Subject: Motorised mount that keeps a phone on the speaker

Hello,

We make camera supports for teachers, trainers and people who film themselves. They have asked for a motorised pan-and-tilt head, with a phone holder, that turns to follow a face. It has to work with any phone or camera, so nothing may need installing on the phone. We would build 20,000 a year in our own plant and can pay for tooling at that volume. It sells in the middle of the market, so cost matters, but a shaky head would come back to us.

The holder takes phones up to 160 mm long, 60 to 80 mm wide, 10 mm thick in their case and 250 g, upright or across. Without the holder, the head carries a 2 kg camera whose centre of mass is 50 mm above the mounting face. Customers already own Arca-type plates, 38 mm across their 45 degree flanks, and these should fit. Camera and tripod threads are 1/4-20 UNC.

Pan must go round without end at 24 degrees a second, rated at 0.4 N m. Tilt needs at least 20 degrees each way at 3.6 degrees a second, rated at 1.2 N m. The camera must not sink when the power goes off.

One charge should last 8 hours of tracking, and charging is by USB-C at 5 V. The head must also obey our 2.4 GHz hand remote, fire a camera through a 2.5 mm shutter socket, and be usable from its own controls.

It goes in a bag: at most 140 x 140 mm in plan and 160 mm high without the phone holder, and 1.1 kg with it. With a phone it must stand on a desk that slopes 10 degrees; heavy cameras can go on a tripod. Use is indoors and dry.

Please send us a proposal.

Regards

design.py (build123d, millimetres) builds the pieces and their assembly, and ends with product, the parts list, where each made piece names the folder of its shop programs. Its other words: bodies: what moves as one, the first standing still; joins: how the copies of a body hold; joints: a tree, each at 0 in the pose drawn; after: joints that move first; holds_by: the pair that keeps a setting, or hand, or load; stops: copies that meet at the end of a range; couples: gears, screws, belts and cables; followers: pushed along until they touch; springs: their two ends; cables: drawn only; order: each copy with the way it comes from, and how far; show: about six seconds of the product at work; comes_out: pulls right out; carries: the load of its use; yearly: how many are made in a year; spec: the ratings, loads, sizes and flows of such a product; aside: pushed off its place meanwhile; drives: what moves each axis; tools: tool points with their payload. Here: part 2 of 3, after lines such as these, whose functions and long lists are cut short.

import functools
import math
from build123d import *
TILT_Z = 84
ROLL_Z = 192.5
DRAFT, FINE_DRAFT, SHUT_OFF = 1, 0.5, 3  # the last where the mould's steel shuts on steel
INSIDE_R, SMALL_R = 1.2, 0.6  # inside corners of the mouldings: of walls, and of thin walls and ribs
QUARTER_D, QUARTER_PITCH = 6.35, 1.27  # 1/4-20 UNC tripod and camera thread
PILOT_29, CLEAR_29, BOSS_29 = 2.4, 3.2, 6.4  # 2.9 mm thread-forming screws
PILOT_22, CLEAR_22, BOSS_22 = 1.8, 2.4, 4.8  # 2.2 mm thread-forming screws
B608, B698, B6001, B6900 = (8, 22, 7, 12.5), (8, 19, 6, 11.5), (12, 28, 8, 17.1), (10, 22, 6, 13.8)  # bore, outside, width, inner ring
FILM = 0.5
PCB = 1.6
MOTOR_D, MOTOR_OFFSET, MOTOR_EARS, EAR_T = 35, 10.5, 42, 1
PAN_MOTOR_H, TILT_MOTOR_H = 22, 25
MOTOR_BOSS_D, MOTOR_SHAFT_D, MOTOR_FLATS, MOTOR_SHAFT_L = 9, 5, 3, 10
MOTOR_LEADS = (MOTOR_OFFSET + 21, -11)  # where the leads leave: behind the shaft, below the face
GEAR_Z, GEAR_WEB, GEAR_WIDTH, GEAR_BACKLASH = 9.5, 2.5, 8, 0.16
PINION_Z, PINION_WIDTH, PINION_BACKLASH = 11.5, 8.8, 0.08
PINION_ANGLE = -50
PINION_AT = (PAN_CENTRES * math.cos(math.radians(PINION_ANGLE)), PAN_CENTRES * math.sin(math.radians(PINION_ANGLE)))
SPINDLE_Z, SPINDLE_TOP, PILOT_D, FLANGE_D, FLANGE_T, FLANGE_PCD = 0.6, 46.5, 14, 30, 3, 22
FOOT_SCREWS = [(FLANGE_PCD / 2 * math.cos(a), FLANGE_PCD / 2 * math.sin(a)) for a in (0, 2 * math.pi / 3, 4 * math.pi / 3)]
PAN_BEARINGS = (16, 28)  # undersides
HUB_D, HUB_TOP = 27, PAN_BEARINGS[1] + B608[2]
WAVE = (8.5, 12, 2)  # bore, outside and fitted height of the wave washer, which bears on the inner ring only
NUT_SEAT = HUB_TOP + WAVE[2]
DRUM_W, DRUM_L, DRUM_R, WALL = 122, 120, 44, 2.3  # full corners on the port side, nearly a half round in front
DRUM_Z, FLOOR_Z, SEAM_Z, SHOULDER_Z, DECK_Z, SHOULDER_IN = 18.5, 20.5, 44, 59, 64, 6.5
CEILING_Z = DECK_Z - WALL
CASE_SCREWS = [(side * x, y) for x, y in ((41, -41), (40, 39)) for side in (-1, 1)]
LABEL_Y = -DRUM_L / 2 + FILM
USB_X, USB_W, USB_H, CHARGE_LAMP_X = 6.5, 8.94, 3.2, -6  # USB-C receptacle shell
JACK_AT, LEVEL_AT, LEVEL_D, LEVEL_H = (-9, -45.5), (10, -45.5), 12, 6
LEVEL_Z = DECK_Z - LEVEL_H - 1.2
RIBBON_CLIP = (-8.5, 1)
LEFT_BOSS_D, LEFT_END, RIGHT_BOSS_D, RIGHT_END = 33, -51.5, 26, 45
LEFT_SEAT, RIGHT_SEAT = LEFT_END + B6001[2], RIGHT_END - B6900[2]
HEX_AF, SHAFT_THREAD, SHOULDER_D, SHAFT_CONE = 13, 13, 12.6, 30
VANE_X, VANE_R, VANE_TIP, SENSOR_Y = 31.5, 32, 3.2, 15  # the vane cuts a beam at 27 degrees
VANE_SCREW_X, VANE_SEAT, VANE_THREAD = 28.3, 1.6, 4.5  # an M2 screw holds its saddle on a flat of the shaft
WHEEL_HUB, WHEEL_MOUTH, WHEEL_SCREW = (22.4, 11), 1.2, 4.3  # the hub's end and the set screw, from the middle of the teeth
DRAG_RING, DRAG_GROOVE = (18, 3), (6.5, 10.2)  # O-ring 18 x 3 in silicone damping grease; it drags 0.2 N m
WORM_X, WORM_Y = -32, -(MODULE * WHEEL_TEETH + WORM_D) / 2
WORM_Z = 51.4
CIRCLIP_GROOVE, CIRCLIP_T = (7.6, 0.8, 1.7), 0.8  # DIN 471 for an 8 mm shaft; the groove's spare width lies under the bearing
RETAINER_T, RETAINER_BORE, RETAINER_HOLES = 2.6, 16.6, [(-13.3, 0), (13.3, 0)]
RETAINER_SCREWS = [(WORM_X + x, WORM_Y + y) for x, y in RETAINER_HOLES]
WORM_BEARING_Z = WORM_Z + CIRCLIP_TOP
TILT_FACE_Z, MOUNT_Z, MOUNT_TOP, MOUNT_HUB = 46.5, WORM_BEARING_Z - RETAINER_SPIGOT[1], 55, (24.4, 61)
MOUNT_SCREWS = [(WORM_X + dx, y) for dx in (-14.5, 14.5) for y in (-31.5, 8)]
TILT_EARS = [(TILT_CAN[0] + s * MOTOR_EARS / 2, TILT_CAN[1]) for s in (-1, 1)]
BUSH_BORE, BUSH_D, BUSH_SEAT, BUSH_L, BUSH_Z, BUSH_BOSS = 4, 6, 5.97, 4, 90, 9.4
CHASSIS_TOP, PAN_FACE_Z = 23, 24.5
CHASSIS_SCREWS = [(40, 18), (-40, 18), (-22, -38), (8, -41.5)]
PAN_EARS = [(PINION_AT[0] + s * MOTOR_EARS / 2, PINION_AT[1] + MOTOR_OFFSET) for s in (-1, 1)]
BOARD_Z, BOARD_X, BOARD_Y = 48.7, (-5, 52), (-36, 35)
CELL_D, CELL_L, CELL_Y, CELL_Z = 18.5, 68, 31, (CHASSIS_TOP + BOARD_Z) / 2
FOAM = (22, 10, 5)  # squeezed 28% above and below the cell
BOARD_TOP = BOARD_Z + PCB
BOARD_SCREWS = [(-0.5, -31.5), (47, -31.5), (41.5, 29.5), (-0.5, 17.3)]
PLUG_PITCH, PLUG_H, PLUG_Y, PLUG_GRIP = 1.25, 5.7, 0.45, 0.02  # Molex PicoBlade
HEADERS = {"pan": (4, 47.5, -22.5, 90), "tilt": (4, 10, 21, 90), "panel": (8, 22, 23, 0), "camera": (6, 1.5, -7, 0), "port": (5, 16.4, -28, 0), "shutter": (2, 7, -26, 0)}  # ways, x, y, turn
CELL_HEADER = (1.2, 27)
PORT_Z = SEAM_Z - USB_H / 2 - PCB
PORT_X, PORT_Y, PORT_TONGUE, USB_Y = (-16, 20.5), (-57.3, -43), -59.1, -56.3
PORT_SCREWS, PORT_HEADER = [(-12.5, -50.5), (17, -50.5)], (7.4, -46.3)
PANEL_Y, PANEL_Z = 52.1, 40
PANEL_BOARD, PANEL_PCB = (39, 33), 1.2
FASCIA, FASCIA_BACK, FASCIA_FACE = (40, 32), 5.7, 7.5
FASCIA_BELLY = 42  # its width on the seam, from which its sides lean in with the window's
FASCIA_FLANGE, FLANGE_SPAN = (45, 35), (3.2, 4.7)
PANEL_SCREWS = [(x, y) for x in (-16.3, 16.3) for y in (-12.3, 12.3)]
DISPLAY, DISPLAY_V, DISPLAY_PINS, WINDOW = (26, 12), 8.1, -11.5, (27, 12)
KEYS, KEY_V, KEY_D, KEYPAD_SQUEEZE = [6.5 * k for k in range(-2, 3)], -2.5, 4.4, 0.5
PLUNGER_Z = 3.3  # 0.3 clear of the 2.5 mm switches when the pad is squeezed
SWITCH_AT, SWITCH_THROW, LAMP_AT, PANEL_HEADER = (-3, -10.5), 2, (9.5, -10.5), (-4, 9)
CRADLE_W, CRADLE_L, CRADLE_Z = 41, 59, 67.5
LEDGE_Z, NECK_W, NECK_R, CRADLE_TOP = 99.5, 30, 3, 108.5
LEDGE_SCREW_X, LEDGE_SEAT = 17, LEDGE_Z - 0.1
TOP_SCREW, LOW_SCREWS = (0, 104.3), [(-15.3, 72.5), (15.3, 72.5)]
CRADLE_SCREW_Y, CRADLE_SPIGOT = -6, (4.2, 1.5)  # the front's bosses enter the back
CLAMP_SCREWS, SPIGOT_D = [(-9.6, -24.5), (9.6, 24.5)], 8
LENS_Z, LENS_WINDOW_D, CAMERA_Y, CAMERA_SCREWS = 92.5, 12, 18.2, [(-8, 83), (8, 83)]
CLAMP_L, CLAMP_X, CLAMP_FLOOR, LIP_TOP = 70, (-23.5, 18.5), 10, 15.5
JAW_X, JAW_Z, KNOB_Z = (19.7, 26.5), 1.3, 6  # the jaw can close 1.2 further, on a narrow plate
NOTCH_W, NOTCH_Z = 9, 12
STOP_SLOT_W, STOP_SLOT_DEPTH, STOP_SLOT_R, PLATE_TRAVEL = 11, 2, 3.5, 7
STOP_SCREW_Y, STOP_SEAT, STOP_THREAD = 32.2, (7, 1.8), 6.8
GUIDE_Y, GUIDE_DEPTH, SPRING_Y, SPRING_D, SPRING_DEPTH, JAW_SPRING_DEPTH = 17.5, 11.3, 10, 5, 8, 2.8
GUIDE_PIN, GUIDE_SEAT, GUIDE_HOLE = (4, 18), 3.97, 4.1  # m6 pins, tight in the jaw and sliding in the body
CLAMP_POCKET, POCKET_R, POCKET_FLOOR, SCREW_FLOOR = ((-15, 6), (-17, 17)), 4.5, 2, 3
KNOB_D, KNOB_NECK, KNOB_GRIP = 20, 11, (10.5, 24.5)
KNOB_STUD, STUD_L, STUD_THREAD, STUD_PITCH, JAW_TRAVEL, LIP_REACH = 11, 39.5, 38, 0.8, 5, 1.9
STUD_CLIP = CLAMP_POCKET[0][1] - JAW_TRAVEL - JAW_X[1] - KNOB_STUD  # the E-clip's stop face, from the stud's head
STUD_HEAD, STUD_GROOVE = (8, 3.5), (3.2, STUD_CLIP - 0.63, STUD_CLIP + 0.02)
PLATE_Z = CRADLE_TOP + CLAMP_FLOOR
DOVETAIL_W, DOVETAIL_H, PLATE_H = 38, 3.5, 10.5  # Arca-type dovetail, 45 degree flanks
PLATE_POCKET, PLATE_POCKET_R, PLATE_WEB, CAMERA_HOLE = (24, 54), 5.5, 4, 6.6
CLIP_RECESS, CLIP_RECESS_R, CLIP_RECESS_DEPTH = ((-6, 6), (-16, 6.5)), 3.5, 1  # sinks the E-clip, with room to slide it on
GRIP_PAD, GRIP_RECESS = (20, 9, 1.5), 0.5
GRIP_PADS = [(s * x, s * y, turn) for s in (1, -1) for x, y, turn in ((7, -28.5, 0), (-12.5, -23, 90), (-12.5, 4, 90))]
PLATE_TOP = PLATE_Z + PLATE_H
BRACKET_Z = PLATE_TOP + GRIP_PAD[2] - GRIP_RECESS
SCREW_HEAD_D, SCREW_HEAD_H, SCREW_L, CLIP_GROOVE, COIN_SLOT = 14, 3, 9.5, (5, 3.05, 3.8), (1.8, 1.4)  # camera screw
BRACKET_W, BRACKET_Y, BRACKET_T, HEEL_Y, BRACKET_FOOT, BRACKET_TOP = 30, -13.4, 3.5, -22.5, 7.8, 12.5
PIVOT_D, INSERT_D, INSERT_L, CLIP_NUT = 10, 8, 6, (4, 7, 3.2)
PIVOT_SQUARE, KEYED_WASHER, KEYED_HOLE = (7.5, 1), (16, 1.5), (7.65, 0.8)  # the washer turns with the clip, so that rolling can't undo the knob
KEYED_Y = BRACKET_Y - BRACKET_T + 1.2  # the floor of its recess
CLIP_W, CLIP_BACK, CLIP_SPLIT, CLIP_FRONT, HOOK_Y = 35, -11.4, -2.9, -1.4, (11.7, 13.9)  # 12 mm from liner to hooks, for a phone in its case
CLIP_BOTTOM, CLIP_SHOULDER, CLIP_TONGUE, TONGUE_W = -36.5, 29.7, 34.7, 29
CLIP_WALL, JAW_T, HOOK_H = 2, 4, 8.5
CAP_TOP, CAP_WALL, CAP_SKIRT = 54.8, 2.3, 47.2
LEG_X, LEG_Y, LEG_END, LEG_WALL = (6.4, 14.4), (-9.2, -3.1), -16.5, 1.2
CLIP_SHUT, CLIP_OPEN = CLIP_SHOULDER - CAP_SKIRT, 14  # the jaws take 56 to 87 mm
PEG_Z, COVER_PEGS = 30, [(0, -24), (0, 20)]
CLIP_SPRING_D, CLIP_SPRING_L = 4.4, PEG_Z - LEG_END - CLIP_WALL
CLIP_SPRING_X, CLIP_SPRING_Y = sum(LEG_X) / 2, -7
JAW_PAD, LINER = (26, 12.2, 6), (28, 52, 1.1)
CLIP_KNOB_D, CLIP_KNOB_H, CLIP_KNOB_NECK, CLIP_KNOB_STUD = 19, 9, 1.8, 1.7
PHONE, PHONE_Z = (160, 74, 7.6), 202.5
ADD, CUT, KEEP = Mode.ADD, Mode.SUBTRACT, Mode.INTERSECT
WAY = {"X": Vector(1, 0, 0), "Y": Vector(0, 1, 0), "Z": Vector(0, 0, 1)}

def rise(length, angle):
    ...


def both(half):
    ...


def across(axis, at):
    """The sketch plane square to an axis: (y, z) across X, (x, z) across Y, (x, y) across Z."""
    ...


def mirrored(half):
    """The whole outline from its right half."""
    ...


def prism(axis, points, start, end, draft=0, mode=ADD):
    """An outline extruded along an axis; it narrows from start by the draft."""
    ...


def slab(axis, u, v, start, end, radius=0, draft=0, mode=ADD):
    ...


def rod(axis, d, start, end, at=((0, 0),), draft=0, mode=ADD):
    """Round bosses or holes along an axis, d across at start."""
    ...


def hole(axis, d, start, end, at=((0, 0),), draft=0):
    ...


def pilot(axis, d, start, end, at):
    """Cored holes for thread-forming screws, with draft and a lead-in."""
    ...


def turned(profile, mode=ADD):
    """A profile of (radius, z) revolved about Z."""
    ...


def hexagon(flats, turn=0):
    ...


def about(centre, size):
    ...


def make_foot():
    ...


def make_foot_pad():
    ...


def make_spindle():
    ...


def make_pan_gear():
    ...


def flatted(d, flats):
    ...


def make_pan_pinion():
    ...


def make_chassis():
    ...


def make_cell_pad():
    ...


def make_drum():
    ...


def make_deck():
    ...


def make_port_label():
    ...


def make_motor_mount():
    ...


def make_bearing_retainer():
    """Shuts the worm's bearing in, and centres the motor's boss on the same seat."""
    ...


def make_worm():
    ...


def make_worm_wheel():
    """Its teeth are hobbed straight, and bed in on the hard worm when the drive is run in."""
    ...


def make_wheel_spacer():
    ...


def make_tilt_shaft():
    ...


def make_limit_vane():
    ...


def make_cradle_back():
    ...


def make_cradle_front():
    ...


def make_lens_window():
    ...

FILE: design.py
# ---------------------------------------------------------------- front panel

def make_fascia():
    (wide, high), (back, front), seam = FASCIA, FLANGE_SPAN, SEAM_Z - PANEL_Z
    side = [(FASCIA_BELLY / 2 - rise(abs(v - seam), SHUT_OFF), v, radius) for v, radius in ((-high / 2, 0.5), (seam, 0), (high / 2, 0.5))]
    with BuildPart() as fascia:
        slab("Z", both(FASCIA_FLANGE[0] / 2), both(FASCIA_FLANGE[1] / 2), back, front, 1)
        prism("Z", mirrored(side), front, FASCIA_FACE, DRAFT)
        slab("Z", both(wide / 2 - 1.5), both(high / 2 - 1.5), back, FASCIA_BACK, 0.5, DRAFT, CUT)
        rod("Z", BOSS_22, FASCIA_BACK + 0.3, PANEL_PCB, PANEL_SCREWS, DRAFT)
        pilot("Z", PILOT_22, PANEL_PCB, FASCIA_FACE - 1, PANEL_SCREWS)
        slab("Z", both(WINDOW[0] / 2 + 0.15), about(DISPLAY_V, WINDOW[1] + 0.3), FASCIA_FACE - FILM, FASCIA_FACE, 1, mode=CUT)
        slab("Z", both(WINDOW[0] / 2 - 1.8), about(DISPLAY_V, WINDOW[1] - 3.6), FASCIA_BACK, FASCIA_FACE, 0.5, mode=CUT)
        hole("Z", KEY_D + 0.4, FASCIA_BACK, FASCIA_FACE, [(u, KEY_V) for u in KEYS])
        slab("Z", about(SWITCH_AT[0], 4.4 + 2 * SWITCH_THROW), about(SWITCH_AT[1], 3.8), FASCIA_BACK, FASCIA_FACE, 0.3, mode=CUT)
        hole("Z", 1.8, FASCIA_BACK, FASCIA_FACE, [LAMP_AT])
    return fascia.part


def make_display_window():
    with BuildPart() as window:
        slab("Z", both(WINDOW[0] / 2), both(WINDOW[1] / 2), 0, FILM, 1)
    return window.part


def make_keypad():
    high, keys = FASCIA_BACK - PANEL_PCB + KEYPAD_SQUEEZE, [(u, 0) for u in KEYS]
    with BuildPart() as keypad:
        slab("Z", both(KEYS[-1] + 3.8), both(3.7), 0, high, 1, DRAFT)
        rod("Z", KEY_D, high, high + 3, keys, 2)
        fillet(keypad.edges().group_by(Axis.Z)[-1], 0.6)
        for u in KEYS:
            slab("Z", about(u, 5.4), both(2.7), 0, high - 0.7, 0.6, DRAFT, CUT)
        rod("Z", 2.6, high - 0.5, PLUNGER_Z, keys, 2)  # plungers over the board's switches
    return keypad.part


def make_switch_cap():
    with BuildPart() as cap:
        slab("Z", both(6.5), both(2.8), 0, 1.1, 0.8)
        slab("Z", both(1.8), both(1.7), 1.1, 4.1, 0.4)
        slab("Z", both(0.8), both(0.8), 0, 2.5, mode=CUT)
    return cap.part


def bare_board(points, holes, d, thickness):
    with BuildPart() as board:
        prism("Z", points, 0, thickness)
        hole("Z", d, 0, thickness, holes)
    return board.part


MAIN_OUTLINE = [(x, y, 3) for x, y in ((BOARD_X[0], BOARD_Y[0]), (BOARD_X[1], BOARD_Y[0]), (BOARD_X[1], BOARD_Y[1] - 12), (BOARD_X[1] - 9, BOARD_Y[1]), (BOARD_X[0], BOARD_Y[1]))]
PANEL_OUTLINE = [(i * PANEL_BOARD[0] / 2, j * PANEL_BOARD[1] / 2, 1.5) for i, j in ((-1, -1), (1, -1), (1, 1), (-1, 1))]
PORT_OUTLINE = [(PORT_X[0], PORT_Y[0], 1.5), (USB_X - 6, PORT_Y[0], 0.6), (USB_X - 6, PORT_TONGUE, 0.6), (USB_X + 6, PORT_TONGUE, 0.6), (USB_X + 6, PORT_Y[0], 0.6),
                (PORT_X[1], PORT_Y[0], 1.5), (PORT_X[1], PORT_Y[1], 1.5), (PORT_X[0], PORT_Y[1], 1.5)]


def make_main_board():
    return bare_board(MAIN_OUTLINE, BOARD_SCREWS, CLEAR_29, PCB)


def make_panel_board():
    return bare_board(PANEL_OUTLINE, PANEL_SCREWS, CLEAR_22, PANEL_PCB)


def make_port_board():
    return bare_board(PORT_OUTLINE, PORT_SCREWS, CLEAR_22, PCB)


# ---------------------------------------------------------------- clamp and plate

def jaw_lip(side):
    """The 45 degree lip that bears on an Arca-type dovetail, from its root to its crown."""
    edge, root = DOVETAIL_W / 2, CLAMP_FLOOR + 1
    return [(side * (edge + 0.7), root - 0.7), (side * (edge - LIP_REACH), root + LIP_REACH, 0.4), (side * (edge - LIP_REACH), LIP_TOP - 1.3, 0.4),
            (side * (edge - 0.6), LIP_TOP, 0.4)]


CLAMP_SECTION = [(CLAMP_X[0], 0, 0.8), (CLAMP_X[1], 0, 0.8), (CLAMP_X[1], CLAMP_FLOOR, 0.4), (-DOVETAIL_W / 2 - 0.7, CLAMP_FLOOR), *jaw_lip(-1),
                 (CLAMP_X[0] + 2.4, LIP_TOP, 0.8), (CLAMP_X[0], LIP_TOP - 2.6, 0.8)]
JAW_SECTION = [(JAW_X[0], JAW_Z, 0.4), (JAW_X[1] - JAW_Z, JAW_Z, 0.8), (JAW_X[1], 2 * JAW_Z, 0.8), (JAW_X[1], LIP_TOP, 0.8), *reversed(jaw_lip(1))]
PLATE_SECTION = mirrored([(DOVETAIL_W / 2, 0, 0.4), (DOVETAIL_W / 2, 1, 0.4), (DOVETAIL_W / 2 - DOVETAIL_H, 1 + DOVETAIL_H, 0.4), (DOVETAIL_W / 2 - DOVETAIL_H, 5.3, 0.4),
                          (DOVETAIL_W / 2, 6.7, 0.4), (DOVETAIL_W / 2, PLATE_H, 0.8)])
GUIDES, SPRINGS = [(y, KNOB_Z) for y in both(GUIDE_Y)], [(y, KNOB_Z) for y in both(SPRING_Y)]
STOP_SCREWS, STOP_SLOT_END = [(0, y) for y in both(STOP_SCREW_Y)], STOP_SCREW_Y - 2.75 - PLATE_TRAVEL


def make_clamp_body():
    face = CLAMP_X[1]
    with BuildPart() as clamp:
        prism("Y", CLAMP_SECTION, -CLAMP_L / 2, CLAMP_L / 2)
        slab("Z", (CLAMP_X[0] - 1, CLAMP_POCKET[0][0]), both(NOTCH_W / 2), NOTCH_Z, LIP_TOP, mode=CUT)
        slab("Z", *CLAMP_POCKET, POCKET_FLOOR, CLAMP_FLOOR, POCKET_R, mode=CUT)
        for side in (-1, 1):
            slab("Z", both(STOP_SLOT_W / 2), (side * STOP_SLOT_END, side * CLAMP_L), CLAMP_FLOOR - STOP_SLOT_DEPTH, CLAMP_FLOOR, STOP_SLOT_R, mode=CUT)
        hole("Z", SPIGOT_D, 0, POCKET_FLOOR)
        hole("Z", CLEAR_29, 0, SCREW_FLOOR, CLAMP_SCREWS)
        hole("Z", 6, SCREW_FLOOR, CLAMP_FLOOR, CLAMP_SCREWS)
        hole("X", 5, face, CLAMP_POCKET[0][1], [(0, KNOB_Z)])
        hole("X", GUIDE_HOLE, face, face - GUIDE_DEPTH, GUIDES)
        hole("X", SPRING_D, face, face - SPRING_DEPTH, SPRINGS)
    return clamp.part


def make_clamp_jaw():
    with BuildPart() as jaw:
        prism("Y", JAW_SECTION, -CLAMP_L / 2, CLAMP_L / 2)
        hole("X", 5.5, *JAW_X, [(0, KNOB_Z)])
        hole("X", GUIDE_SEAT, *JAW_X, GUIDES)
        hole("X", SPRING_D, JAW_X[0], JAW_X[0] + JAW_SPRING_DEPTH, SPRINGS)
    return jaw.part


def coil(d, wire, length):
    with BuildPart() as spring:
        rod("Z", d, 0, length)
        hole("Z", d - 2 * wire, 0, length)
    return spring.part


JAW_SPRING_L = JAW_X[0] + JAW_SPRING_DEPTH - CLAMP_X[1] + SPRING_DEPTH


def make_jaw_spring():
    return coil(SPRING_D - 0.5, 0.5, JAW_SPRING_L)


def make_clamp_stud():
    groove, low, high = STUD_GROOVE
    with BuildPart() as stud:
        prism("Z", hexagon(STUD_HEAD[0]), 0, STUD_HEAD[1])
        turned([(0, 0), (2.5, 0), (2.5, high), (groove / 2, high), (groove / 2, low), (2.5, low), (2.5, -STUD_L), (0, -STUD_L)])  # M5
    return stud.part


def make_clamp_knob():
    start, end = KNOB_GRIP
    with BuildPart() as knob:
        turned([(0, 0), (KNOB_NECK / 2 - 0.2, 0), (KNOB_NECK / 2, start - 3.5, 1), (KNOB_D / 2 - 1.4, start - 1.2, 1), (KNOB_D / 2, start), (KNOB_D / 2 - 0.2, end, 1.4),
                (KNOB_D / 2 - 3, end, 0.5), (KNOB_D / 2 - 3.3, KNOB_STUD + 5.3, 1.5), (0, KNOB_STUD + 5.3)])
        with BuildSketch(Plane.XY.offset(end)):
            with PolarLocations(KNOB_D / 2 + 0.2, 10):
                Circle(1.2)
        extrude(amount=start - end - 3, taper=FINE_DRAFT, mode=CUT)
        add(Pos(0, 0, KNOB_STUD) * make_clamp_stud(), mode=CUT)
    return knob.part


def make_plate():
    with BuildPart() as plate:
        prism("Y", PLATE_SECTION, -CLAMP_L / 2, CLAMP_L / 2)
        slab("Z", both(PLATE_POCKET[0] / 2), both(PLATE_POCKET[1] / 2), 0, PLATE_H - PLATE_WEB, PLATE_POCKET_R, mode=CUT)
        with BuildSketch(Plane.XY.offset(PLATE_H)):
            with Locations(*[Location((x, y), turn) for x, y, turn in GRIP_PADS]):
                SlotOverall(GRIP_PAD[0] + 0.2, GRIP_PAD[1] + 0.2)
        extrude(amount=-GRIP_RECESS, mode=CUT)
        slab("Z", *CLIP_RECESS, PLATE_H, PLATE_H - CLIP_RECESS_DEPTH, CLIP_RECESS_R, mode=CUT)
        hole("Z", CAMERA_HOLE, 0, PLATE_H)
        hole("Z", STOP_SEAT[0], 0, STOP_SEAT[1], STOP_SCREWS)
        hole("Z", 3, 0, STOP_THREAD, STOP_SCREWS)
        hole("Z", 2.5, 0, STOP_THREAD + 1, STOP_SCREWS)
    return plate.part


def make_plate_pad():
    length, width, high = GRIP_PAD
    with BuildPart() as pad:
        with BuildSketch():
            SlotOverall(length, width)
        extrude(amount=high)
        with BuildSketch(Plane.XY.offset(high)):
            with Locations(*[(1.8 * k, 0) for k in range(-5, 6)]):
                Rectangle(0.6, 2 * width, rotation=30)
            SlotOverall(length - 1.6, width - 1.6, mode=KEEP)
        extrude(amount=-0.3, mode=CUT)
    return pad.part


def make_camera_screw():
    shank, (groove, low, high) = QUARTER_D / 2, CLIP_GROOVE
    with BuildPart() as screw:
        turned([(0, -SCREW_HEAD_H), (SCREW_HEAD_D / 2, -SCREW_HEAD_H, 0.6), (SCREW_HEAD_D / 2, 0, 0.3), (shank, 0), (shank, low), (groove / 2, low), (groove / 2, high),
                (shank, high), (shank, SCREW_L), (0, SCREW_L)])  # 1/4-20 UNC
        slab("Z", both(SCREW_HEAD_D), both(COIN_SLOT[0] / 2), -SCREW_HEAD_H, COIN_SLOT[1] - SCREW_HEAD_H, mode=CUT)
    return screw.part


# ---------------------------------------------------------------- phone clip

def bracket_side(inset):
    """The upright's side view: thin at the pivot, flaring to a chamfered heel."""
    foot, back, heel = BRACKET_Z - ROLL_Z, BRACKET_Y - BRACKET_T + inset, HEEL_Y + inset
    with BuildSketch(across("X", -BRACKET_W)) as side:
        with BuildLine():
            Polyline((back, -12), (back, BRACKET_W), (0, BRACKET_W), (0, foot), (heel + 2.5, foot), (heel, foot + 6), (heel, foot + 13))
            TangentArc((back, -12), (heel, foot + 13), tangent=(0, -1))
        make_face()
    extrude(side.sketch, 2 * BRACKET_W, WAY["X"], mode=KEEP)


def make_clip_bracket():
    half, foot = BRACKET_W / 2, BRACKET_Z - ROLL_Z
    top = foot + BRACKET_FOOT
    with BuildPart() as bracket:
        prism("Y", mirrored([(half, foot - 2), (half, BRACKET_TOP, half - 0.1)]), BRACKET_Y, HEEL_Y - 1, DRAFT)
        bracket_side(0)
        fillet([e for e in bracket.edges() if e.bounding_box().max.Y < BRACKET_Y - 1 and e.center().Z > foot + 1 and (abs(e.center().X) > 1 or e.center().Z > 0)], 0.8)
        with BuildPart():
            prism("Z", mirrored([(half, BRACKET_Y), (half - 0.25, half, half - 0.5)]), foot, top + 4)
            prism("X", [(BRACKET_Y, foot), (half + 1, foot), (half + 1, top - 0.25), (BRACKET_Y + 2.2, top, 1.5), (BRACKET_Y, top + 2.2)], -BRACKET_W, BRACKET_W, mode=KEEP)
        with BuildPart(mode=CUT) as pockets:  # behind the clip
            for side in (-1, 1):
                slab("Y", (side * 0.8, side * (half - 2.3)), (top + 3, -22), BRACKET_Y, HEEL_Y, INSIDE_R + 0.2, DRAFT)
            bracket_side(2.3)
            fillet([e for e in pockets.edges() if e.bounding_box().max.Y < BRACKET_Y - 1], INSIDE_R)
        with BuildPart(mode=CUT) as pockets:  # under the foot
            prism("Z", mirrored([(half - 2.3, HEEL_Y + 3.8, INSIDE_R + 0.3), (half - 2.5, half - 2.3, half - 2.8)]), foot, top - 2.3, DRAFT)
            hole("Z", INSERT_D + 5, foot, top, draft=-DRAFT)
            slab("Z", both(half), both(0.8), foot, top, draft=-DRAFT, mode=CUT)
            slab("Z", both(0.8), (HEEL_Y, half), foot, top + 1, draft=-DRAFT, mode=CUT)
            fillet(pockets.edges().group_by(Axis.Z)[-1], INSIDE_R)
            for side in (-1, 1):  # they reach higher in the heel
                with BuildPart() as heel:
                    slab("Z", (side * 0.9, side * (half - 2.5)), (HEEL_Y + 3.9, BRACKET_Y - 1.8), foot, top + 0.9, draft=DRAFT)
                    fillet([e for e in heel.edges() if e.center().Z > foot + 1], SMALL_R)
        hole("Z", INSERT_D, foot, foot + INSERT_L + 0.2)
        hole("Y", PIVOT_D + 0.25, BRACKET_Y, HEEL_Y)
        hole("Y", KEYED_WASHER[0] + 0.4, KEYED_Y, HEEL_Y)
    return bracket.part


def make_keyed_washer():
    (d, thick), (square, radius) = KEYED_WASHER, KEYED_HOLE
    with BuildPart() as washer:
        rod("Z", d, 0, thick)
        slab("Z", both(square / 2), both(square / 2), 0, thick, radius, mode=CUT)
    return washer.part


def make_clip_body():
    floor, inside, half = CLIP_BACK + CLIP_WALL, LEG_X[1] + 0.25, CLIP_W / 2
    (square, radius), pivot_end = PIVOT_SQUARE, KEYED_Y - KEYED_WASHER[1] + 0.3  # short of the knob, which presses on the washer alone
    with BuildPart() as body:
        prism("Y", mirrored([(half, CLIP_BOTTOM, 4), (half, CLIP_SHOULDER)]), CLIP_SPLIT, CLIP_BACK, DRAFT)
        fillet([e for e in body.edges().group_by(Axis.Y)[0] if e.center().Z < CLIP_SHOULDER - 1], 1.5)
        prism("Y", mirrored([(TONGUE_W / 2, CLIP_SHOULDER - 1), (TONGUE_W / 2, CLIP_TONGUE, 2.5)]), floor, CLIP_BACK)
        slab("Y", both(inside), (CLIP_BOTTOM + 2.2, CLIP_TONGUE + 2), floor, CLIP_SPLIT, 1, -FINE_DRAFT, CUT)
        slab("Y", both(inside + 1.3), (LEG_END + CLIP_SHUT, LEG_END + 3 + CLIP_OPEN), floor + 2.5, CLIP_SPLIT, 0.3, -FINE_DRAFT, CUT)  # the slider's stop
        for x in both(CLIP_SPRING_X):  # pegs that hold the springs
            with BuildPart() as peg:
                slab("Y", about(x, 5), (PEG_Z, PEG_Z + 2.5), floor, LEG_Y[1] - LEG_WALL - 0.25, draft=FINE_DRAFT)
                fillet(peg.edges().group_by(Axis.Y)[-1].filter_by(Axis.Z), SMALL_R)
        rod("Y", 5.4, floor, CLIP_SPLIT, COVER_PEGS, DRAFT)
        hole("Y", 2.7, CLIP_SPLIT, floor, COVER_PEGS, FINE_DRAFT)
        rod("Y", 11.6, floor, floor + 2.8, draft=DRAFT)
        prism("Y", hexagon(CLIP_NUT[1] + 0.15), floor, floor + 2.8, mode=CUT)
        rod("Y", PIVOT_D, CLIP_BACK, KEYED_Y + 0.5, draft=FINE_DRAFT)
        slab("Y", both(square / 2), both(square / 2), KEYED_Y + 0.5, pivot_end, radius, FINE_DRAFT)
        hole("Y", 4.4, floor, pivot_end, draft=FINE_DRAFT)
    return body.part


def make_clip_cover():
    half, (hook, tip), nut = CLIP_W / 2, HOOK_Y, CLIP_BACK + CLIP_WALL + CLIP_NUT[2]
    with BuildPart() as cover:
        prism("Y", mirrored([(half, CLIP_BOTTOM, 4), (half, CLIP_SHOULDER)]), CLIP_SPLIT, CLIP_FRONT + 1)
        prism("X", [(CLIP_FRONT - rise(z, FINE_DRAFT), z) for z in both(CLIP_W + 2)] + [(tip, CLIP_W + 2), (tip, -CLIP_W - 2)], -CLIP_W, CLIP_W, mode=CUT)
        with BuildPart():  # the lower jaw and its hook
            prism("Y", mirrored([(half - 0.05, CLIP_BOTTOM + 0.05, 4), (half - 0.05, 0)]), CLIP_FRONT, tip, DRAFT)
            prism("X", [(CLIP_FRONT, CLIP_BOTTOM - 1), (tip - 3, CLIP_BOTTOM - 1), (tip, CLIP_BOTTOM + 2, 2), (tip, CLIP_BOTTOM + JAW_T + HOOK_H - 0.2, 0.6),
                        (hook + 0.3, CLIP_BOTTOM + JAW_T + HOOK_H, 0.6), (hook, CLIP_BOTTOM + JAW_T), (CLIP_FRONT, CLIP_BOTTOM + JAW_T)], -CLIP_W, CLIP_W, mode=KEEP)
        rod("Y", 2.5, CLIP_SPLIT, CLIP_SPLIT - 3, COVER_PEGS, DRAFT)
        rod("Y", 7.6, CLIP_SPLIT, nut + 0.15, draft=DRAFT)  # keeps the pivot's nut in its pocket
        hole("Y", 4.8, nut, CLIP_SPLIT, draft=DRAFT)
    return cover.part


def make_clip_slider():
    half, (back, front), (hook, tip) = CLIP_W / 2, LEG_Y, HOOK_Y
    under = CAP_TOP - CAP_WALL
    with BuildPart() as slider:
        prism("Y", mirrored([(half, CAP_SKIRT), (half, CAP_TOP, 5)]), CLIP_BACK, tip, FINE_DRAFT)
        fillet([e for g in (0, -1) for e in slider.edges().group_by(Axis.Y)[g] if e.center().Z > CAP_SKIRT + 1], 1)
        prism("Y", mirrored([(half - CAP_WALL, CAP_SKIRT - 1), (half - CAP_WALL, under + 0.1, 2.7)]), CLIP_BACK, front, FINE_DRAFT, CUT)
        with BuildPart(mode=CUT) as throat:
            prism("Y", mirrored([(half - CAP_WALL + 0.1, CAP_SKIRT - 1), (half - CAP_WALL - 0.1, under, 2.7)]), front, hook)
            fillet([e for e in throat.edges().filter_by(Plane.XZ) if e.center().Z > CAP_SKIRT], SMALL_R)
        prism("X", [(hook, CAP_SKIRT + 1), (tip - 0.2, CAP_SKIRT + 1), (tip - 0.2, CAP_SKIRT - 0.5), (hook + 1.1, CAP_SKIRT - 3.1, 0.4), (hook + 0.1, CAP_SKIRT - 3.2, 0.4)],
              -LEG_X[1], LEG_X[1])
        slab("Y", both(LEG_X[0] + 0.5), (under - 5, under + 0.5), front, front - 2.2)  # the web between the legs
        for side in (-1, 1):
            slab("Y", (side * LEG_X[0], side * LEG_X[1]), (LEG_END, under + 0.5), front, back, draft=FINE_DRAFT)
            with BuildPart(mode=CUT) as channel:
                slab("Y", (side * (LEG_X[0] + LEG_WALL), side * (LEG_X[1] - LEG_WALL)), (LEG_END + CLIP_WALL, under - 0.5), back, front - LEG_WALL, draft=FINE_DRAFT)
                fillet([e for e in channel.edges() if e.center().Y > back + 1], SMALL_R)
            slab("Y", (side * (LEG_X[1] - 0.5), side * (LEG_X[1] + 1.25)), (LEG_END + 0.3, LEG_END + 3), front, front - 3)  # stop lug
    return slider.part


def make_clip_spring():
    return coil(CLIP_SPRING_D, 0.5, CLIP_SPRING_L)


def make_jaw_pad():
    with BuildPart() as pad:
        slab("Z", both(JAW_PAD[0] / 2), both(JAW_PAD[1] / 2), 0, JAW_PAD[2], 1)
    return pad.part


def make_clip_liner():
    wide, high, thick = LINER
    with BuildPart() as liner:
        slab("Z", both(wide / 2), both(high / 2), 0, thick, 2)
        with BuildSketch(Plane.XY.offset(thick)):
            with GridLocations(0, 3, 1, 16):
                Rectangle(wide, 1.2)
        extrude(amount=-0.3, mode=CUT)
    return liner.part


def make_clip_knob():
    rim, top = CLIP_KNOB_D / 2, CLIP_KNOB_H
    with BuildPart() as knob:
        turned([(0, 0), (5.4, 0), (5.5, 5.2), (6.7, 5.2), (6.8, CLIP_KNOB_NECK), (rim, CLIP_KNOB_NECK), (rim - 0.15, top, 0.7), (6.6, top, 0.3), (6.4, top - 1.2), (3, top - 1.2), (2.8, top - 2.6), (0, top - 2.6)])
        with BuildSketch(Plane.XY.offset(top)):
            with PolarLocations(rim + 0.7, 10):
                Circle(1.7)
        extrude(amount=-top, taper=FINE_DRAFT, mode=CUT)
        add(Pos(0, 0, CLIP_KNOB_STUD) * make_clip_bolt(), mode=CUT)
    return knob.part


# ---------------------------------------------------------------- bought parts

def make_tapping_screw(d, length):
    head, high = {2.2: (4.2, 1.8), 2.9: (5.5, 2.4)}[d]
    with BuildPart() as screw:
        turned([(0, -length), (0.1 * d, -length), (d / 2, 0.8 * d - length), (d / 2, 0), (head / 2, 0), (head / 2, 0.55 * high), (0.33 * head, high), (0, high)])
        cross_recess(head, high)
    return screw.part


def cross_recess(head, high):
    for u, v in ((0.28, 0.06), (0.06, 0.28)):
        slab("Z", both(u * head), both(v * head), high, 0.45 * high, mode=CUT)


def make_pan_screw(d, length):
    head, high = {2: (4, 1.6), 3: (5.6, 2.4)}[d]
    with BuildPart() as screw:
        turned([(0, -length), (0.38 * d, -length), (d / 2, 0.12 * d - length), (d / 2, 0), (head / 2, 0), (head / 2, 0.45 * high), (0.29 * head, high), (0, high)])
        cross_recess(head, high)
    return screw.part


def make_cap_screw(d, length):
    head, key = {3: (5.5, 2.5), 6: (10, 5)}[d]
    with BuildPart() as screw:
        turned([(0, -length), (0.4 * d, -length), (d / 2, 0.1 * d - length), (d / 2, 0), (head / 2, 0), (head / 2, 0.9 * d), (head / 2 - 0.1 * d, d), (0, d)])
        prism("Z", hexagon(key), d, 0.45 * d, mode=CUT)
    return screw.part


def make_set_screw():
    with BuildPart() as screw:
        turned([(0, -4), (1.15, -4), (1.5, -3.65), (1.5, 0), (0, 0)])
        prism("Z", hexagon(1.5), 0, -2, mode=CUT)
    return screw.part


def make_o_ring(bore, cord):
    with BuildPart() as ring:
        Torus((bore + cord) / 2, cord / 2)
    return ring.part


def make_clip_bolt():
    with BuildPart() as bolt:
        prism("Z", hexagon(7), 0, 2.8)
        rod("Z", CLIP_NUT[0], 0, -14)
    return bolt.part


def make_nut(d, flats, high, collar=0):
    with BuildPart() as nut:
        prism("Z", hexagon(flats), 0, high)
        if collar:
            rod("Z", 0.94 * flats, high, high + collar)
        hole("Z", d, 0, high + collar)
    return nut.part


def make_ring(bore, outside, start, end):
    """A washer, a bush or an insert."""
    with BuildPart() as ring:
        rod("Z", outside, start, end)
        hole("Z", bore, start, end)
    return ring.part


def make_outer_ring(bore, outside, width, inner):
    rim, lip_r, gap = outside / 2, outside / 2 - 0.075 * outside, inner / 2 + 0.1
    with BuildPart() as ring:
        turned([(gap, 0.5), (lip_r, 0.5), (lip_r, 0), (rim - 0.3, 0), (rim, 0.3), (rim, width - 0.3), (rim - 0.3, width), (lip_r, width), (lip_r, width - 0.5), (gap, width - 0.5),
                (gap, width / 2 + 1), (gap - 0.7, width / 2 + 0.9), (gap - 0.7, width / 2 - 0.9), (gap, width / 2 - 1)])
    return ring.part


def make_inner_ring(bore, outside, width, inner):
    rim, middle = inner / 2, width / 2
    with BuildPart() as ring:
        turned([(bore / 2, 0, 0.3), (rim, 0), (rim, middle - 1.01), (rim - 0.65, middle - 0.92), (rim - 0.65, middle + 0.92), (rim, middle + 1.01), (rim, width),
                (bore / 2, width, 0.3)])
    return ring.part


def make_circlip():
    groove, lugs = CIRCLIP_GROOVE[0], [(5.5, y) for y in both(1.8)]
    with BuildPart() as clip:
        rod("Z", groove + 2.4, 0, CIRCLIP_T, [(-0.3, 0)])
        rod("Z", 2.8, 0, CIRCLIP_T, lugs)
        hole("Z", groove, 0, CIRCLIP_T)
        hole("Z", 1.2, 0, CIRCLIP_T, lugs)
        slab("Z", (0, groove), both(0.5), 0, CIRCLIP_T, mode=CUT)
    return clip.part


def make_ribbon_clip():
    """Takes the ribbon's pull off its plug"""
    with BuildPart() as clip:
        slab("Z", both(5), both(4), 0, -3.2, 1)
        slab("Y", (-3.6, 5), about(-1.5, 0.9), -4, 4, mode=CUT)
    return clip.part


def make_guide_pin():
    with BuildPart() as pin:
        rod("Z", GUIDE_PIN[0], 0, GUIDE_PIN[1])
        chamfer(pin.edges().filter_by(GeomType.CIRCLE), 0.4)
    return pin.part


def make_e_clip(groove, outside, thick):
    with BuildPart() as clip:
        rod("Z", outside, 0, thick)
        hole("Z", groove, 0, thick)
        slab("Z", (0, outside), both(0.41 * groove), 0, thick, mode=CUT)
    return clip.part

def make_motor(height):
    can = [(0, MOTOR_OFFSET)]
    with BuildPart() as motor:
        rod("Z", MOTOR_D, 0, -height, can)
        chamfer(motor.edges().group_by(Axis.Z)[0], 0.8)
        with BuildSketch():
            with Locations(*can):
                SlotCenterToCenter(MOTOR_EARS, 7)
        extrude(amount=-EAR_T)
        hole("Z", CLEAR_29, 0, -EAR_T, [(x, MOTOR_OFFSET) for x in both(MOTOR_EARS / 2)])
        slab("Z", both(7.5), (MOTOR_OFFSET, MOTOR_LEADS[0]), MOTOR_LEADS[1] + 7, MOTOR_LEADS[1] - 7, 1)
        rod("Z", MOTOR_BOSS_D, 0, 1.5)
        hole("Z", MOTOR_SHAFT_D + 0.06, 1.5, -4)
    return motor.part


def make_motor_shaft():
    with BuildPart() as shaft:
        rod("Z", MOTOR_SHAFT_D, -3.9, 4)
        extrude(Pos(0, 0, 4) * flatted(MOTOR_SHAFT_D, MOTOR_FLATS), MOTOR_SHAFT_L - 4)
    return shaft.part


def make_cell():
    with BuildPart() as cell:
        rod("X", CELL_D, -CELL_L / 2, CELL_L / 2)
        fillet(cell.edges().filter_by(GeomType.CIRCLE), 0.8)
    return cell.part


def plug_outline(ways, grip=0):
    half = (ways - 1) * PLUG_PITCH / 2 + 0.85 + grip
    return [(half, PLUG_Y - 0.5), (half, PLUG_Y + 1.1), (-half, PLUG_Y + 1.1), (-half, PLUG_Y - 0.5), (0.5 - half, PLUG_Y - 1.1), (half - 0.5, PLUG_Y - 1.1)]


def make_header(ways):
    with BuildPart() as header:
        slab("Z", both((ways - 1) * PLUG_PITCH / 2 + 1.5), about(PLUG_Y, 3.2), 0, 4.2)
        prism("Z", plug_outline(ways), 1.5, 4.2, mode=CUT)
    return header.part


def make_plug(ways):
    with BuildPart() as plug:
        prism("Z", plug_outline(ways, PLUG_GRIP), 1.5, PLUG_H)
    return plug.part


CELL_PLUG = [(-3.2, 0.6), (3.2, 0.6), (3.2, 4), (1, 4), (1, 4.5), (-1, 4.5), (-1, 4), (-3.2, 4)]  # JST PH, keyed by its rib


def make_cell_header():
    with BuildPart() as header:
        slab("Z", (-6.25, 1.35), both(3.95), 0, 4.9)
        prism("X", CELL_PLUG, -6.25, -1.5, mode=CUT)
    return header.part


def make_cell_plug():
    with BuildPart() as plug:
        prism("X", [(y + math.copysign(PLUG_GRIP, y), z) for y, z in CELL_PLUG], -8.3, -1.5)
    return plug.part


def make_limit_switch():
    with BuildPart() as switch:
        slab("Z", both(6.5), both(3), 0, 10.8)
        slab("Z", both(2.5), both(3), 2.8, 10.8, mode=CUT)
    return switch.part


def make_usb_socket():
    with BuildPart() as socket:
        for wide, high, depth, mode in ((USB_W, USB_H, 6.8, ADD), (8.34, 2.56, 6.2, CUT), (6.7, 0.7, 0, ADD)):
            with BuildSketch(across("Y", -3.4 if depth else -2.4)):
                with Locations((0, USB_H / 2)):
                    SlotOverall(wide, high)
            extrude(amount=-(depth or 5.4), mode=mode)
    return socket.part


def make_shutter_socket():
    with BuildPart() as socket:
        slab("Z", both(3.5), both(3.5), -WALL, -WALL - 10, 1)
        rod("Z", 5, -WALL, 3)
        hole("Z", 2.55, 3, -9)
    return socket.part


def make_socket_nut():
    with BuildPart() as nut:
        rod("Z", 8, 0, 2.6)
        with BuildSketch():
            with PolarLocations(4.2, 10):
                Circle(0.5)
        extrude(amount=2.6, mode=CUT)
        hole("Z", 5, 0, 2.6)
    return nut.part


def make_level():
    with BuildPart() as level:
        turned([(0, 0), (LEVEL_D / 2, 0), (LEVEL_D / 2, LEVEL_H, 0.5), (2.3, LEVEL_H), (2.3, LEVEL_H - 0.3), (1.8, LEVEL_H - 0.3), (1.8, LEVEL_H), (0, LEVEL_H)])
    return level.part


def make_display():
    with BuildPart() as display:
        slab("Z", both(DISPLAY[0] / 2), both(DISPLAY[1] / 2), 1.4, 4.3)
        slab("Z", about(DISPLAY_PINS, 2.5), both(5), 0, 1.4)
    return display.part


def make_slide_switch():
    with BuildPart() as switch:
        slab("Z", both(5.8), both(2), 0, 3)
        slab("Z", both(1.45 + SWITCH_THROW), both(1.3), 1, 3, mode=CUT)
    return switch.part


def make_switch_slider():
    with BuildPart() as slider:
        slab("Z", both(1.45), both(1.25), 1, 2.9)
        slab("Z", both(0.75), both(0.75), 2.9, 5.5)
    return slider.part


def make_vision_module():
    with BuildPart() as module:
        slab("Y", both(11), (80, 98.5), CAMERA_Y - 1.2, CAMERA_Y, 1.5)
        slab("Y", both(4.5), about(LENS_Z, 9), CAMERA_Y, CAMERA_Y + 4)
        rod("Y", 8, CAMERA_Y, CRADLE_L / 2 - 1.2, [(0, LENS_Z)])
        hole("Y", 4, CRADLE_L / 2 - 1.2, CRADLE_L / 2 - 1.8, [(0, LENS_Z)], 30)
        slab("Y", both(4), about(LENS_Z, 8), CAMERA_Y - 1.2, CAMERA_Y - 2.2)
        slab("Y", both(4.7), about(82.5, 3.2), CAMERA_Y - 1.2, CAMERA_Y - 5.2)
        hole("Y", CLEAR_22, CAMERA_Y - 1.2, CAMERA_Y, CAMERA_SCREWS)
    return module.part


def make_phone():
    long, wide, thick = PHONE
    with BuildPart() as phone:
        slab("Y", both(long / 2), both(wide / 2), 0, thick, 8)
        fillet(phone.edges().filter_by(Plane.XZ), 2.5)
    return phone.part


def make_phone_camera():
    with BuildPart() as island:
        with BuildSketch(Plane.XZ):
            SlotOverall(40, 23)
        extrude(amount=1.5)
        rod("Y", 18, -1.5, -1.9, [(-9, 0)])
        hole("Y", 7, -1.9, -1.4, [(-9, 0)])
        hole("Y", 5, -1.5, -1.2, [(x, z) for x in (3, 12.5) for z in both(4.5)])
    return island.part


# ---------------------------------------------------------------- places

def facing(at, way, x=None):
    """A place whose +z points the given way."""
    return Location(Plane(at, x_dir=x, z_dir=way))


def heads_up(places, z):
    return [Pos(x, y, z) for x, y in places]


def heads_down(places, z):
    return [Pos(x, y, z) * Rot(180, 0, 0) for x, y in places]


UP, DOWN, LEFT, RIGHT, REAR, FRONT = (0, 0, 1), (0, 0, -1), (-1, 0, 0), (1, 0, 0), (0, -1, 0), (0, 1, 0)
FOOT = Rot(0, 0, PINION_ANGLE)
PANEL = facing((0, PANEL_Y, PANEL_Z), FRONT, LEFT)
CLIP = Pos(0, 0, ROLL_Z)
KNOB = facing((JAW_X[1], 0, CRADLE_TOP + KNOB_Z), RIGHT, FRONT)
CLIP_KNOB = facing((0, KEYED_Y - KEYED_WASHER[1], ROLL_Z), REAR, RIGHT)
CAMERA_SCREW_Z = PLATE_TOP - PLATE_WEB
CELL_PADS = [(-15, CELL_Y, CHASSIS_TOP), (15, CELL_Y, CHASSIS_TOP), (14, CELL_Y - 1, BOARD_Z - FOAM[2])]
SOCKETS = {name: Pos(x, y, BOARD_TOP) * Rot(0, 0, turn) for name, (_, x, y, turn) in HEADERS.items()}
SOCKETS["port end"] = Pos(*PORT_HEADER, PORT_Z + PCB)
SOCKETS["panel end"] = PANEL * Pos(*PANEL_HEADER) * Rot(0, 180, 0)
SOCKETS_OF = {2: ["shutter"], 4: ["pan", "tilt"], 5: ["port", "port end"], 6: ["camera"], 8: ["panel", "panel end"]}


def on_tilt(x, way=RIGHT):
    return facing((x, 0, TILT_Z), way, FRONT)


if __name__ == "__main__":
    screw_29, screw_22, long_22 = (make_tapping_screw(*size) for size in ((2.9, 9.5), (2.2, 6), (2.2, 13)))
    motor_shaft, jaw_pad = make_motor_shaft(), make_jaw_pad()
    cell_pad, plate_pad, jaw_spring, clip_spring = make_cell_pad(), make_plate_pad(), make_jaw_spring(), make_clip_spring()
    washer, end_bolt = make_ring(6.4, 12, 0, 1.6), make_cap_screw(6, 12)
    pan_motor, tilt_motor = Pos(*PINION_AT, PAN_FACE_Z) * Rot(0, 180, 0), Pos(WORM_X, WORM_Y, TILT_FACE_Z)
    assembly = Compound(children=[
        FOOT * make_foot(),  # Foot-1
        make_foot_pad(),  # Foot pad-1
        FOOT * make_spindle(),  # Spindle-1
        FOOT * Pos(0, 0, GEAR_Z) * make_pan_gear(),  # Pan gear-1
        *[FOOT * place * make_pan_screw(3, 8) for place in heads_down(FOOT_SCREWS, GEAR_Z - 2.5)],  # Foot screw
        *[Pos(0, 0, z) * make_inner_ring(*B608) for z in PAN_BEARINGS],  # Pan bearing inner
        *[Pos(0, 0, z) * make_outer_ring(*B608) for z in PAN_BEARINGS],  # Pan bearing outer
        Pos(0, 0, HUB_TOP) * make_ring(*WAVE[:2], 0, WAVE[2]),  # Wave washer-1
        Pos(0, 0, NUT_SEAT) * washer,  # Washer-1
        Pos(0, 0, NUT_SEAT + 1.6) * make_nut(6, 10, 5.2, 1.8),  # Locknut-1
        make_drum(),  # Drum-1
        make_chassis(),  # Chassis-1
        *[place * screw_29 for place in heads_down(CHASSIS_SCREWS, DRUM_Z)],  # Chassis screw
        *[place * make_ring(3, 4, -4, 0) for place in heads_up(PAN_EARS, PAN_FACE_Z)],  # Motor insert
        pan_motor * make_motor(PAN_MOTOR_H),  # Motor-1
        Pos(*PINION_AT, PAN_FACE_Z) * FOOT * Rot(0, 180, 0) * motor_shaft,  # Motor shaft-1
        *[place * make_pan_screw(3, 5) for place in heads_up(PAN_EARS, PAN_FACE_Z + EAR_T)],  # Pan motor screw
        Pos(*PINION_AT, PINION_Z) * FOOT * make_pan_pinion(),  # Pan pinion-1
        *[Pos(*place) * cell_pad for place in CELL_PADS],  # Cell pad
        Pos(0, CELL_Y, CELL_Z) * make_cell(),  # Cell-1
        Pos(0, 0, BOARD_Z) * make_main_board(),  # Main board-1
        *[place * screw_29 for place in heads_up(BOARD_SCREWS, BOARD_TOP)],  # Board screw
        *[Pos(VANE_X, y, BOARD_TOP) * make_limit_switch() for y in both(SENSOR_Y)],  # Limit switch
        Pos(*CELL_HEADER, BOARD_TOP) * make_cell_header(),  # Cell header-1
        Pos(*CELL_HEADER, BOARD_TOP) * make_cell_plug(),  # Cell plug-1
        *[SOCKETS[name] * make_header(2) for name in SOCKETS_OF[2]],  # Two-way header
        *[SOCKETS[name] * make_plug(2) for name in SOCKETS_OF[2]],  # Two-way plug
        *[SOCKETS[name] * make_header(4) for name in SOCKETS_OF[4]],  # Four-way header
        *[SOCKETS[name] * make_plug(4) for name in SOCKETS_OF[4]],  # Four-way plug
        *[SOCKETS[name] * make_header(5) for name in SOCKETS_OF[5]],  # Five-way header
        *[SOCKETS[name] * make_plug(5) for name in SOCKETS_OF[5]],  # Five-way plug
        *[SOCKETS[name] * make_header(6) for name in SOCKETS_OF[6]],  # Six-way header
        *[SOCKETS[name] * make_plug(6) for name in SOCKETS_OF[6]],  # Six-way plug
        *[SOCKETS[name] * make_header(8) for name in SOCKETS_OF[8]],  # Eight-way header
        *[SOCKETS[name] * make_plug(8) for name in SOCKETS_OF[8]],  # Eight-way plug
        Pos(0, 0, PORT_Z) * make_port_board(),  # Port board-1
        Pos(USB_X, USB_Y, PORT_Z + PCB) * make_usb_socket(),  # USB socket-1
        *[place * screw_22 for place in heads_up(PORT_SCREWS, PORT_Z + PCB)],  # Port screw
        facing((0, LABEL_Y, SEAM_Z), REAR, RIGHT) * make_port_label(),  # Port label-1
        PANEL * make_fascia(),  # Fascia-1
        PANEL * make_panel_board(),  # Panel board-1
        PANEL * Pos(0, DISPLAY_V, PANEL_PCB) * make_display(),  # Display-1
        PANEL * Pos(0, DISPLAY_V, FASCIA_FACE - FILM) * make_display_window(),  # Display window-1
        PANEL * Pos(0, KEY_V, PANEL_PCB) * make_keypad(),  # Keypad-1
        PANEL * Pos(*SWITCH_AT, PANEL_PCB) * make_slide_switch(),  # Slide switch-1
        PANEL * Pos(*SWITCH_AT, PANEL_PCB) * make_switch_slider(),  # Switch slider-1
        PANEL * Pos(*SWITCH_AT, FASCIA_BACK - 1.3) * make_switch_cap(),  # Switch cap-1
        *[PANEL * place * screw_22 for place in heads_down(PANEL_SCREWS, 0)],  # Panel screw
        make_deck(),  # Deck-1
        *[place * screw_29 for place in heads_down(CASE_SCREWS, SEAM_Z - 2.5)],  # Case screw
        Pos(*JACK_AT, DECK_Z) * make_shutter_socket(),  # Shutter socket-1
        Pos(*JACK_AT, DECK_Z) * make_socket_nut(),  # Socket nut-1
        Pos(*LEVEL_AT, LEVEL_Z) * make_level(),  # Level-1
        Pos(*RIBBON_CLIP, CEILING_Z) * make_ribbon_clip(),  # Ribbon clip-1
        make_motor_mount(),  # Motor mount-1
        *[place * screw_29 for place in heads_down(MOUNT_SCREWS, MOUNT_Z)],  # Mount screw
        tilt_motor * make_motor(TILT_MOTOR_H),  # Tilt motor-1
        tilt_motor * motor_shaft,  # Tilt motor shaft-1
        *[place * screw_29 for place in heads_down(TILT_EARS, TILT_FACE_Z - EAR_T)],  # Tilt motor screw
        Pos(WORM_X, WORM_Y, WORM_Z) * make_worm(),  # Worm-1
        Pos(WORM_X, WORM_Y, WORM_BEARING_Z) * make_inner_ring(*B698),  # Worm bearing inner-1
        Pos(WORM_X, WORM_Y, WORM_BEARING_Z) * make_outer_ring(*B698),  # Worm bearing outer-1
        Pos(WORM_X, WORM_Y, WORM_BEARING_Z - CIRCLIP_T) * make_circlip(),  # Circlip-1
        Pos(WORM_X, WORM_Y, MOUNT_Z) * make_bearing_retainer(),  # Bearing retainer-1
        *[place * screw_29 for place in heads_down(RETAINER_SCREWS, MOUNT_Z - RETAINER_T)],  # Retainer screw
        Pos(WORM_X, WORM_Y, BUSH_Z) * make_ring(BUSH_BORE, BUSH_D, 0, BUSH_L),  # Worm bush-1
        on_tilt(WORM_X) * make_worm_wheel(),  # Worm wheel-1
        facing((WORM_X + WHEEL_SCREW, 0, TILT_Z - HEX_AF / 2 - 4), DOWN) * make_set_screw(),  # Wheel screw-1
        on_tilt(WORM_X + sum(DRAG_GROOVE) / 2) * make_o_ring(*DRAG_RING),  # Drag ring-1
        on_tilt(LEFT_SEAT) * make_wheel_spacer(),  # Wheel spacer-1
        on_tilt(0) * make_tilt_shaft(),  # Tilt shaft-1
        on_tilt(VANE_X) * make_limit_vane(),  # Limit vane-1
        facing((VANE_SCREW_X, 0, TILT_Z - HEX_AF / 2 - VANE_SEAT), DOWN) * make_pan_screw(2, 5),  # Vane screw-1
        on_tilt(LEFT_END) * make_inner_ring(*B6001),  # Left bearing inner-1
        on_tilt(LEFT_END) * make_outer_ring(*B6001),  # Left bearing outer-1
        on_tilt(RIGHT_SEAT) * make_inner_ring(*B6900),  # Right bearing inner-1
        on_tilt(RIGHT_SEAT) * make_outer_ring(*B6900),  # Right bearing outer-1
        on_tilt(LEFT_END, LEFT) * make_ring(6.4, 16, 0, 1.6),  # Wide washer-1
        on_tilt(RIGHT_END) * washer,  # Washer-2
        on_tilt(LEFT_END - 1.6, LEFT) * end_bolt,  # End bolt-1
        on_tilt(RIGHT_END + 1.6) * end_bolt,  # End bolt-2
        make_cradle_back(),  # Cradle back-1
        make_cradle_front(),  # Cradle front-1
        *[facing((x, CRADLE_SCREW_Y, z), REAR) * long_22 for x, z in (TOP_SCREW, *LOW_SCREWS)],  # Cradle screw
        *[Pos(x, 0, LEDGE_SEAT) * make_cap_screw(3, 20) for x in both(LEDGE_SCREW_X)],  # Ledge screw
        make_vision_module(),  # Vision module-1
        *[facing((x, CAMERA_Y - 1.2, z), REAR) * screw_22 for x, z in CAMERA_SCREWS],  # Module screw
        facing((0, CRADLE_L / 2 - FILM, LENS_Z), FRONT) * make_lens_window(),  # Lens window-1
        Pos(0, 0, CRADLE_TOP) * make_clamp_body(),  # Clamp body-1
        *[place * screw_29 for place in heads_up(CLAMP_SCREWS, CRADLE_TOP + SCREW_FLOOR)],  # Clamp screw
        *[facing((JAW_X[1], y, CRADLE_TOP + z), LEFT) * make_guide_pin() for y, z in GUIDES],  # Guide pin
        *[facing((CLAMP_X[1] - SPRING_DEPTH, y, CRADLE_TOP + z), RIGHT) * jaw_spring for y, z in SPRINGS],  # Jaw spring
        Pos(0, 0, CRADLE_TOP) * make_clamp_jaw(),  # Clamp jaw-1
        KNOB * make_clamp_knob(),  # Clamp knob-1
        KNOB * Pos(0, 0, KNOB_STUD) * make_clamp_stud(),  # Clamp stud-1
        KNOB * Pos(0, 0, KNOB_STUD + STUD_CLIP - 0.6) * Rot(0, 0, -90) * make_e_clip(3.2, 7, 0.6),  # Stud clip-1
        Pos(0, 0, PLATE_Z) * make_plate(),  # Plate-1
        *[Pos(x, y, PLATE_TOP - GRIP_RECESS) * Rot(0, 0, turn) * plate_pad for x, y, turn in GRIP_PADS],  # Plate pad
        *[place * make_cap_screw(3, 4) for place in heads_down(STOP_SCREWS, PLATE_Z + STOP_SEAT[1])],  # Stop screw
        Pos(0, 0, CAMERA_SCREW_Z) * make_camera_screw(),  # Camera screw-1
        Pos(0, 0, CAMERA_SCREW_Z + CLIP_GROOVE[1] + 0.02) * Rot(0, 0, 90) * make_e_clip(5, 11, 0.7),  # E-clip-1
        CLIP * make_clip_bracket(),  # Clip bracket-1
        Pos(0, 0, BRACKET_Z) * make_ring(QUARTER_D, INSERT_D, 0, INSERT_L),  # Bracket insert-1
        facing((0, BRACKET_Y, ROLL_Z), FRONT) * make_ring(10.5, 20, 0, CLIP_BACK - BRACKET_Y),  # Friction washer-1
        CLIP * make_clip_body(),  # Clip body-1
        facing((0, CLIP_BACK + CLIP_WALL, ROLL_Z), FRONT, RIGHT) * make_nut(*CLIP_NUT),  # Clip nut-1
        CLIP * make_clip_cover(),  # Clip cover-1
        CLIP * make_clip_slider(),  # Clip slider-1
        *[CLIP * Pos(x, CLIP_SPRING_Y, PEG_Z - CLIP_SPRING_L) * clip_spring for x in both(CLIP_SPRING_X)],  # Clip spring
        *[CLIP * Pos(0, (CLIP_FRONT + HOOK_Y[0]) / 2, z) * jaw_pad for z in (CLIP_BOTTOM + JAW_T, CAP_TOP - CAP_WALL - JAW_PAD[2])],  # Jaw pad
        facing((0, CLIP_FRONT, ROLL_Z), FRONT, RIGHT) * Rot(FINE_DRAFT, 0, 0) * make_clip_liner(),  # Clip liner-1
        facing((0, KEYED_Y, ROLL_Z), REAR, RIGHT) * make_keyed_washer(),  # Keyed washer-1
        CLIP_KNOB * make_clip_knob(),  # Clip knob-1
        CLIP_KNOB * Pos(0, 0, CLIP_KNOB_STUD) * make_clip_bolt(),  # Clip bolt-1
        Pos(0, CLIP_FRONT + LINER[2], PHONE_Z) * make_phone(),  # Phone-1
        Pos(-53.5, CLIP_FRONT + LINER[2], PHONE_Z - 18.5) * make_phone_camera(),  # Phone camera-1
    ])


# ---------------------------------------------------------------- product

def copies(name, count):
    return [f"{name}-{k + 1}" for k in range(count)]


def one(*names):
    return [f"{name}-1" for name in names]


def made(name, material, finish, **more):
    return {name: {"folder": name.lower().replace(" ", "_"), "material": material, "finish": finish, **more}}


def bought(name, article, finish=None, material=None, grams=None, **more):
    given = {"finish": finish, "material": material, "grams": grams}
    return {name: {"bought": article, **{k: v for k, v in given.items() if v}, **more}}


def thread(male, d, pitch, start, end):
    return {"male": male, "d": d, "pitch": pitch, "from": list(start), "to": list(end)}


def put(names, way=UP, travel=30, **more):
    return {"put": [names] if isinstance(names, str) else names, "from": list(way), "travel": travel, **more}


def group(name, first, *steps):
    return {"group": name, "steps": [{"put": [first] if isinstance(first, str) else first}, *steps]}


def harness(colours, d, pitch, *stations):
    """Wires side by side through stations of (body, point, direction, the way their row lies)."""
    spread = [(k - (len(colours) - 1) / 2) * pitch for k in range(len(colours))]
    return [{"d": d, "finish": f"{colour} plastic", "through": [[body, [round(p + s * r, 2) for p, r in zip(at, row)], list(way)] for body, at, way, row in stations]}
            for colour, s in zip(colours, spread)]


def plug_end(name):
    """Where the wires are crimped to their contacts, inside the plug."""
    return tuple((SOCKETS[name] * Pos(0, PLUG_Y, PLUG_H - 1.5)).position)


def over_plug(name, dx, dy):
    x, y, z = plug_end(name)
    return (x + dx, y + dy, z + 5.5)


BLACK, GLOSS, ANODISED, RUBBER = "#1c1c20 plastic", "#141416 plastic", "#232327 anodised", "#202022 rubber"
PAN_STEPPER = "geared stepper motor 35BYJ, 5 V 0.2 A bipolar, 7.5 deg, gearbox 42.5:1, 0.13 N m"
TILT_STEPPER = "geared stepper motor 35BYJ with long can, 5 V 0.25 A bipolar, 7.5 deg, gearbox 42.5:1, 0.2 N m"
SWITCH = "slide switch SP3T 0.5 A with detents"
LOAD_CENTRE = [0, 0, TILT_Z + 95]  # of a camera on the plate
CLIPPED_Z, FOLD_Z, LOOP_Z = CEILING_Z - 1.5, 57.5, 33.5  # the ribbon in its clip and over the board; the shutter lead's loop
COILS = ["blue", "yellow", "pink", "orange"]  # from pin 1; blue-yellow and pink-orange are a BYJ motor's two windings, each on one bridge
CELL_LEAD = ["black", "white", "red"]  # from pin 3: ground, thermistor, plus
PAN_LEADS = (PINION_AT[0], PINION_AT[1] + MOTOR_LEADS[0], PAN_FACE_Z - MOTOR_LEADS[1])
TILT_LEADS = (WORM_X, WORM_Y + MOTOR_LEADS[0], TILT_FACE_Z + MOTOR_LEADS[1])
WAYS = {2: "Two-way", 4: "Four-way", 5: "Five-way", 6: "Six-way", 8: "Eight-way"}
MAIN_HEADERS = ["Two-way header-1", *copies("Four-way header", 2), "Five-way header-1", "Six-way header-1", "Eight-way header-1", "Cell header-1"]
PLUGS = [f"{WAYS[ways]} plug-{k + 1}" for ways, names in SOCKETS_OF.items() for k in range(len(names))] + ["Cell plug-1"]
DECK_PLUGS = ["Two-way plug-1", "Four-way plug-2", "Six-way plug-1"]

product = {
    "name": "Face-tracking pan-tilt head with phone clip",
    "yearly": 20000,
    "pieces": {
        **made("Foot", "ABS", BLACK),
        **made("Foot pad", "rubber", RUBBER),
        **made("Spindle", "cold-heading steel C10C", "zinc steel", threads=[thread(True, 6, 1, (0, 0, NUT_SEAT + 1.5), (0, 0, SPINDLE_TOP))]),
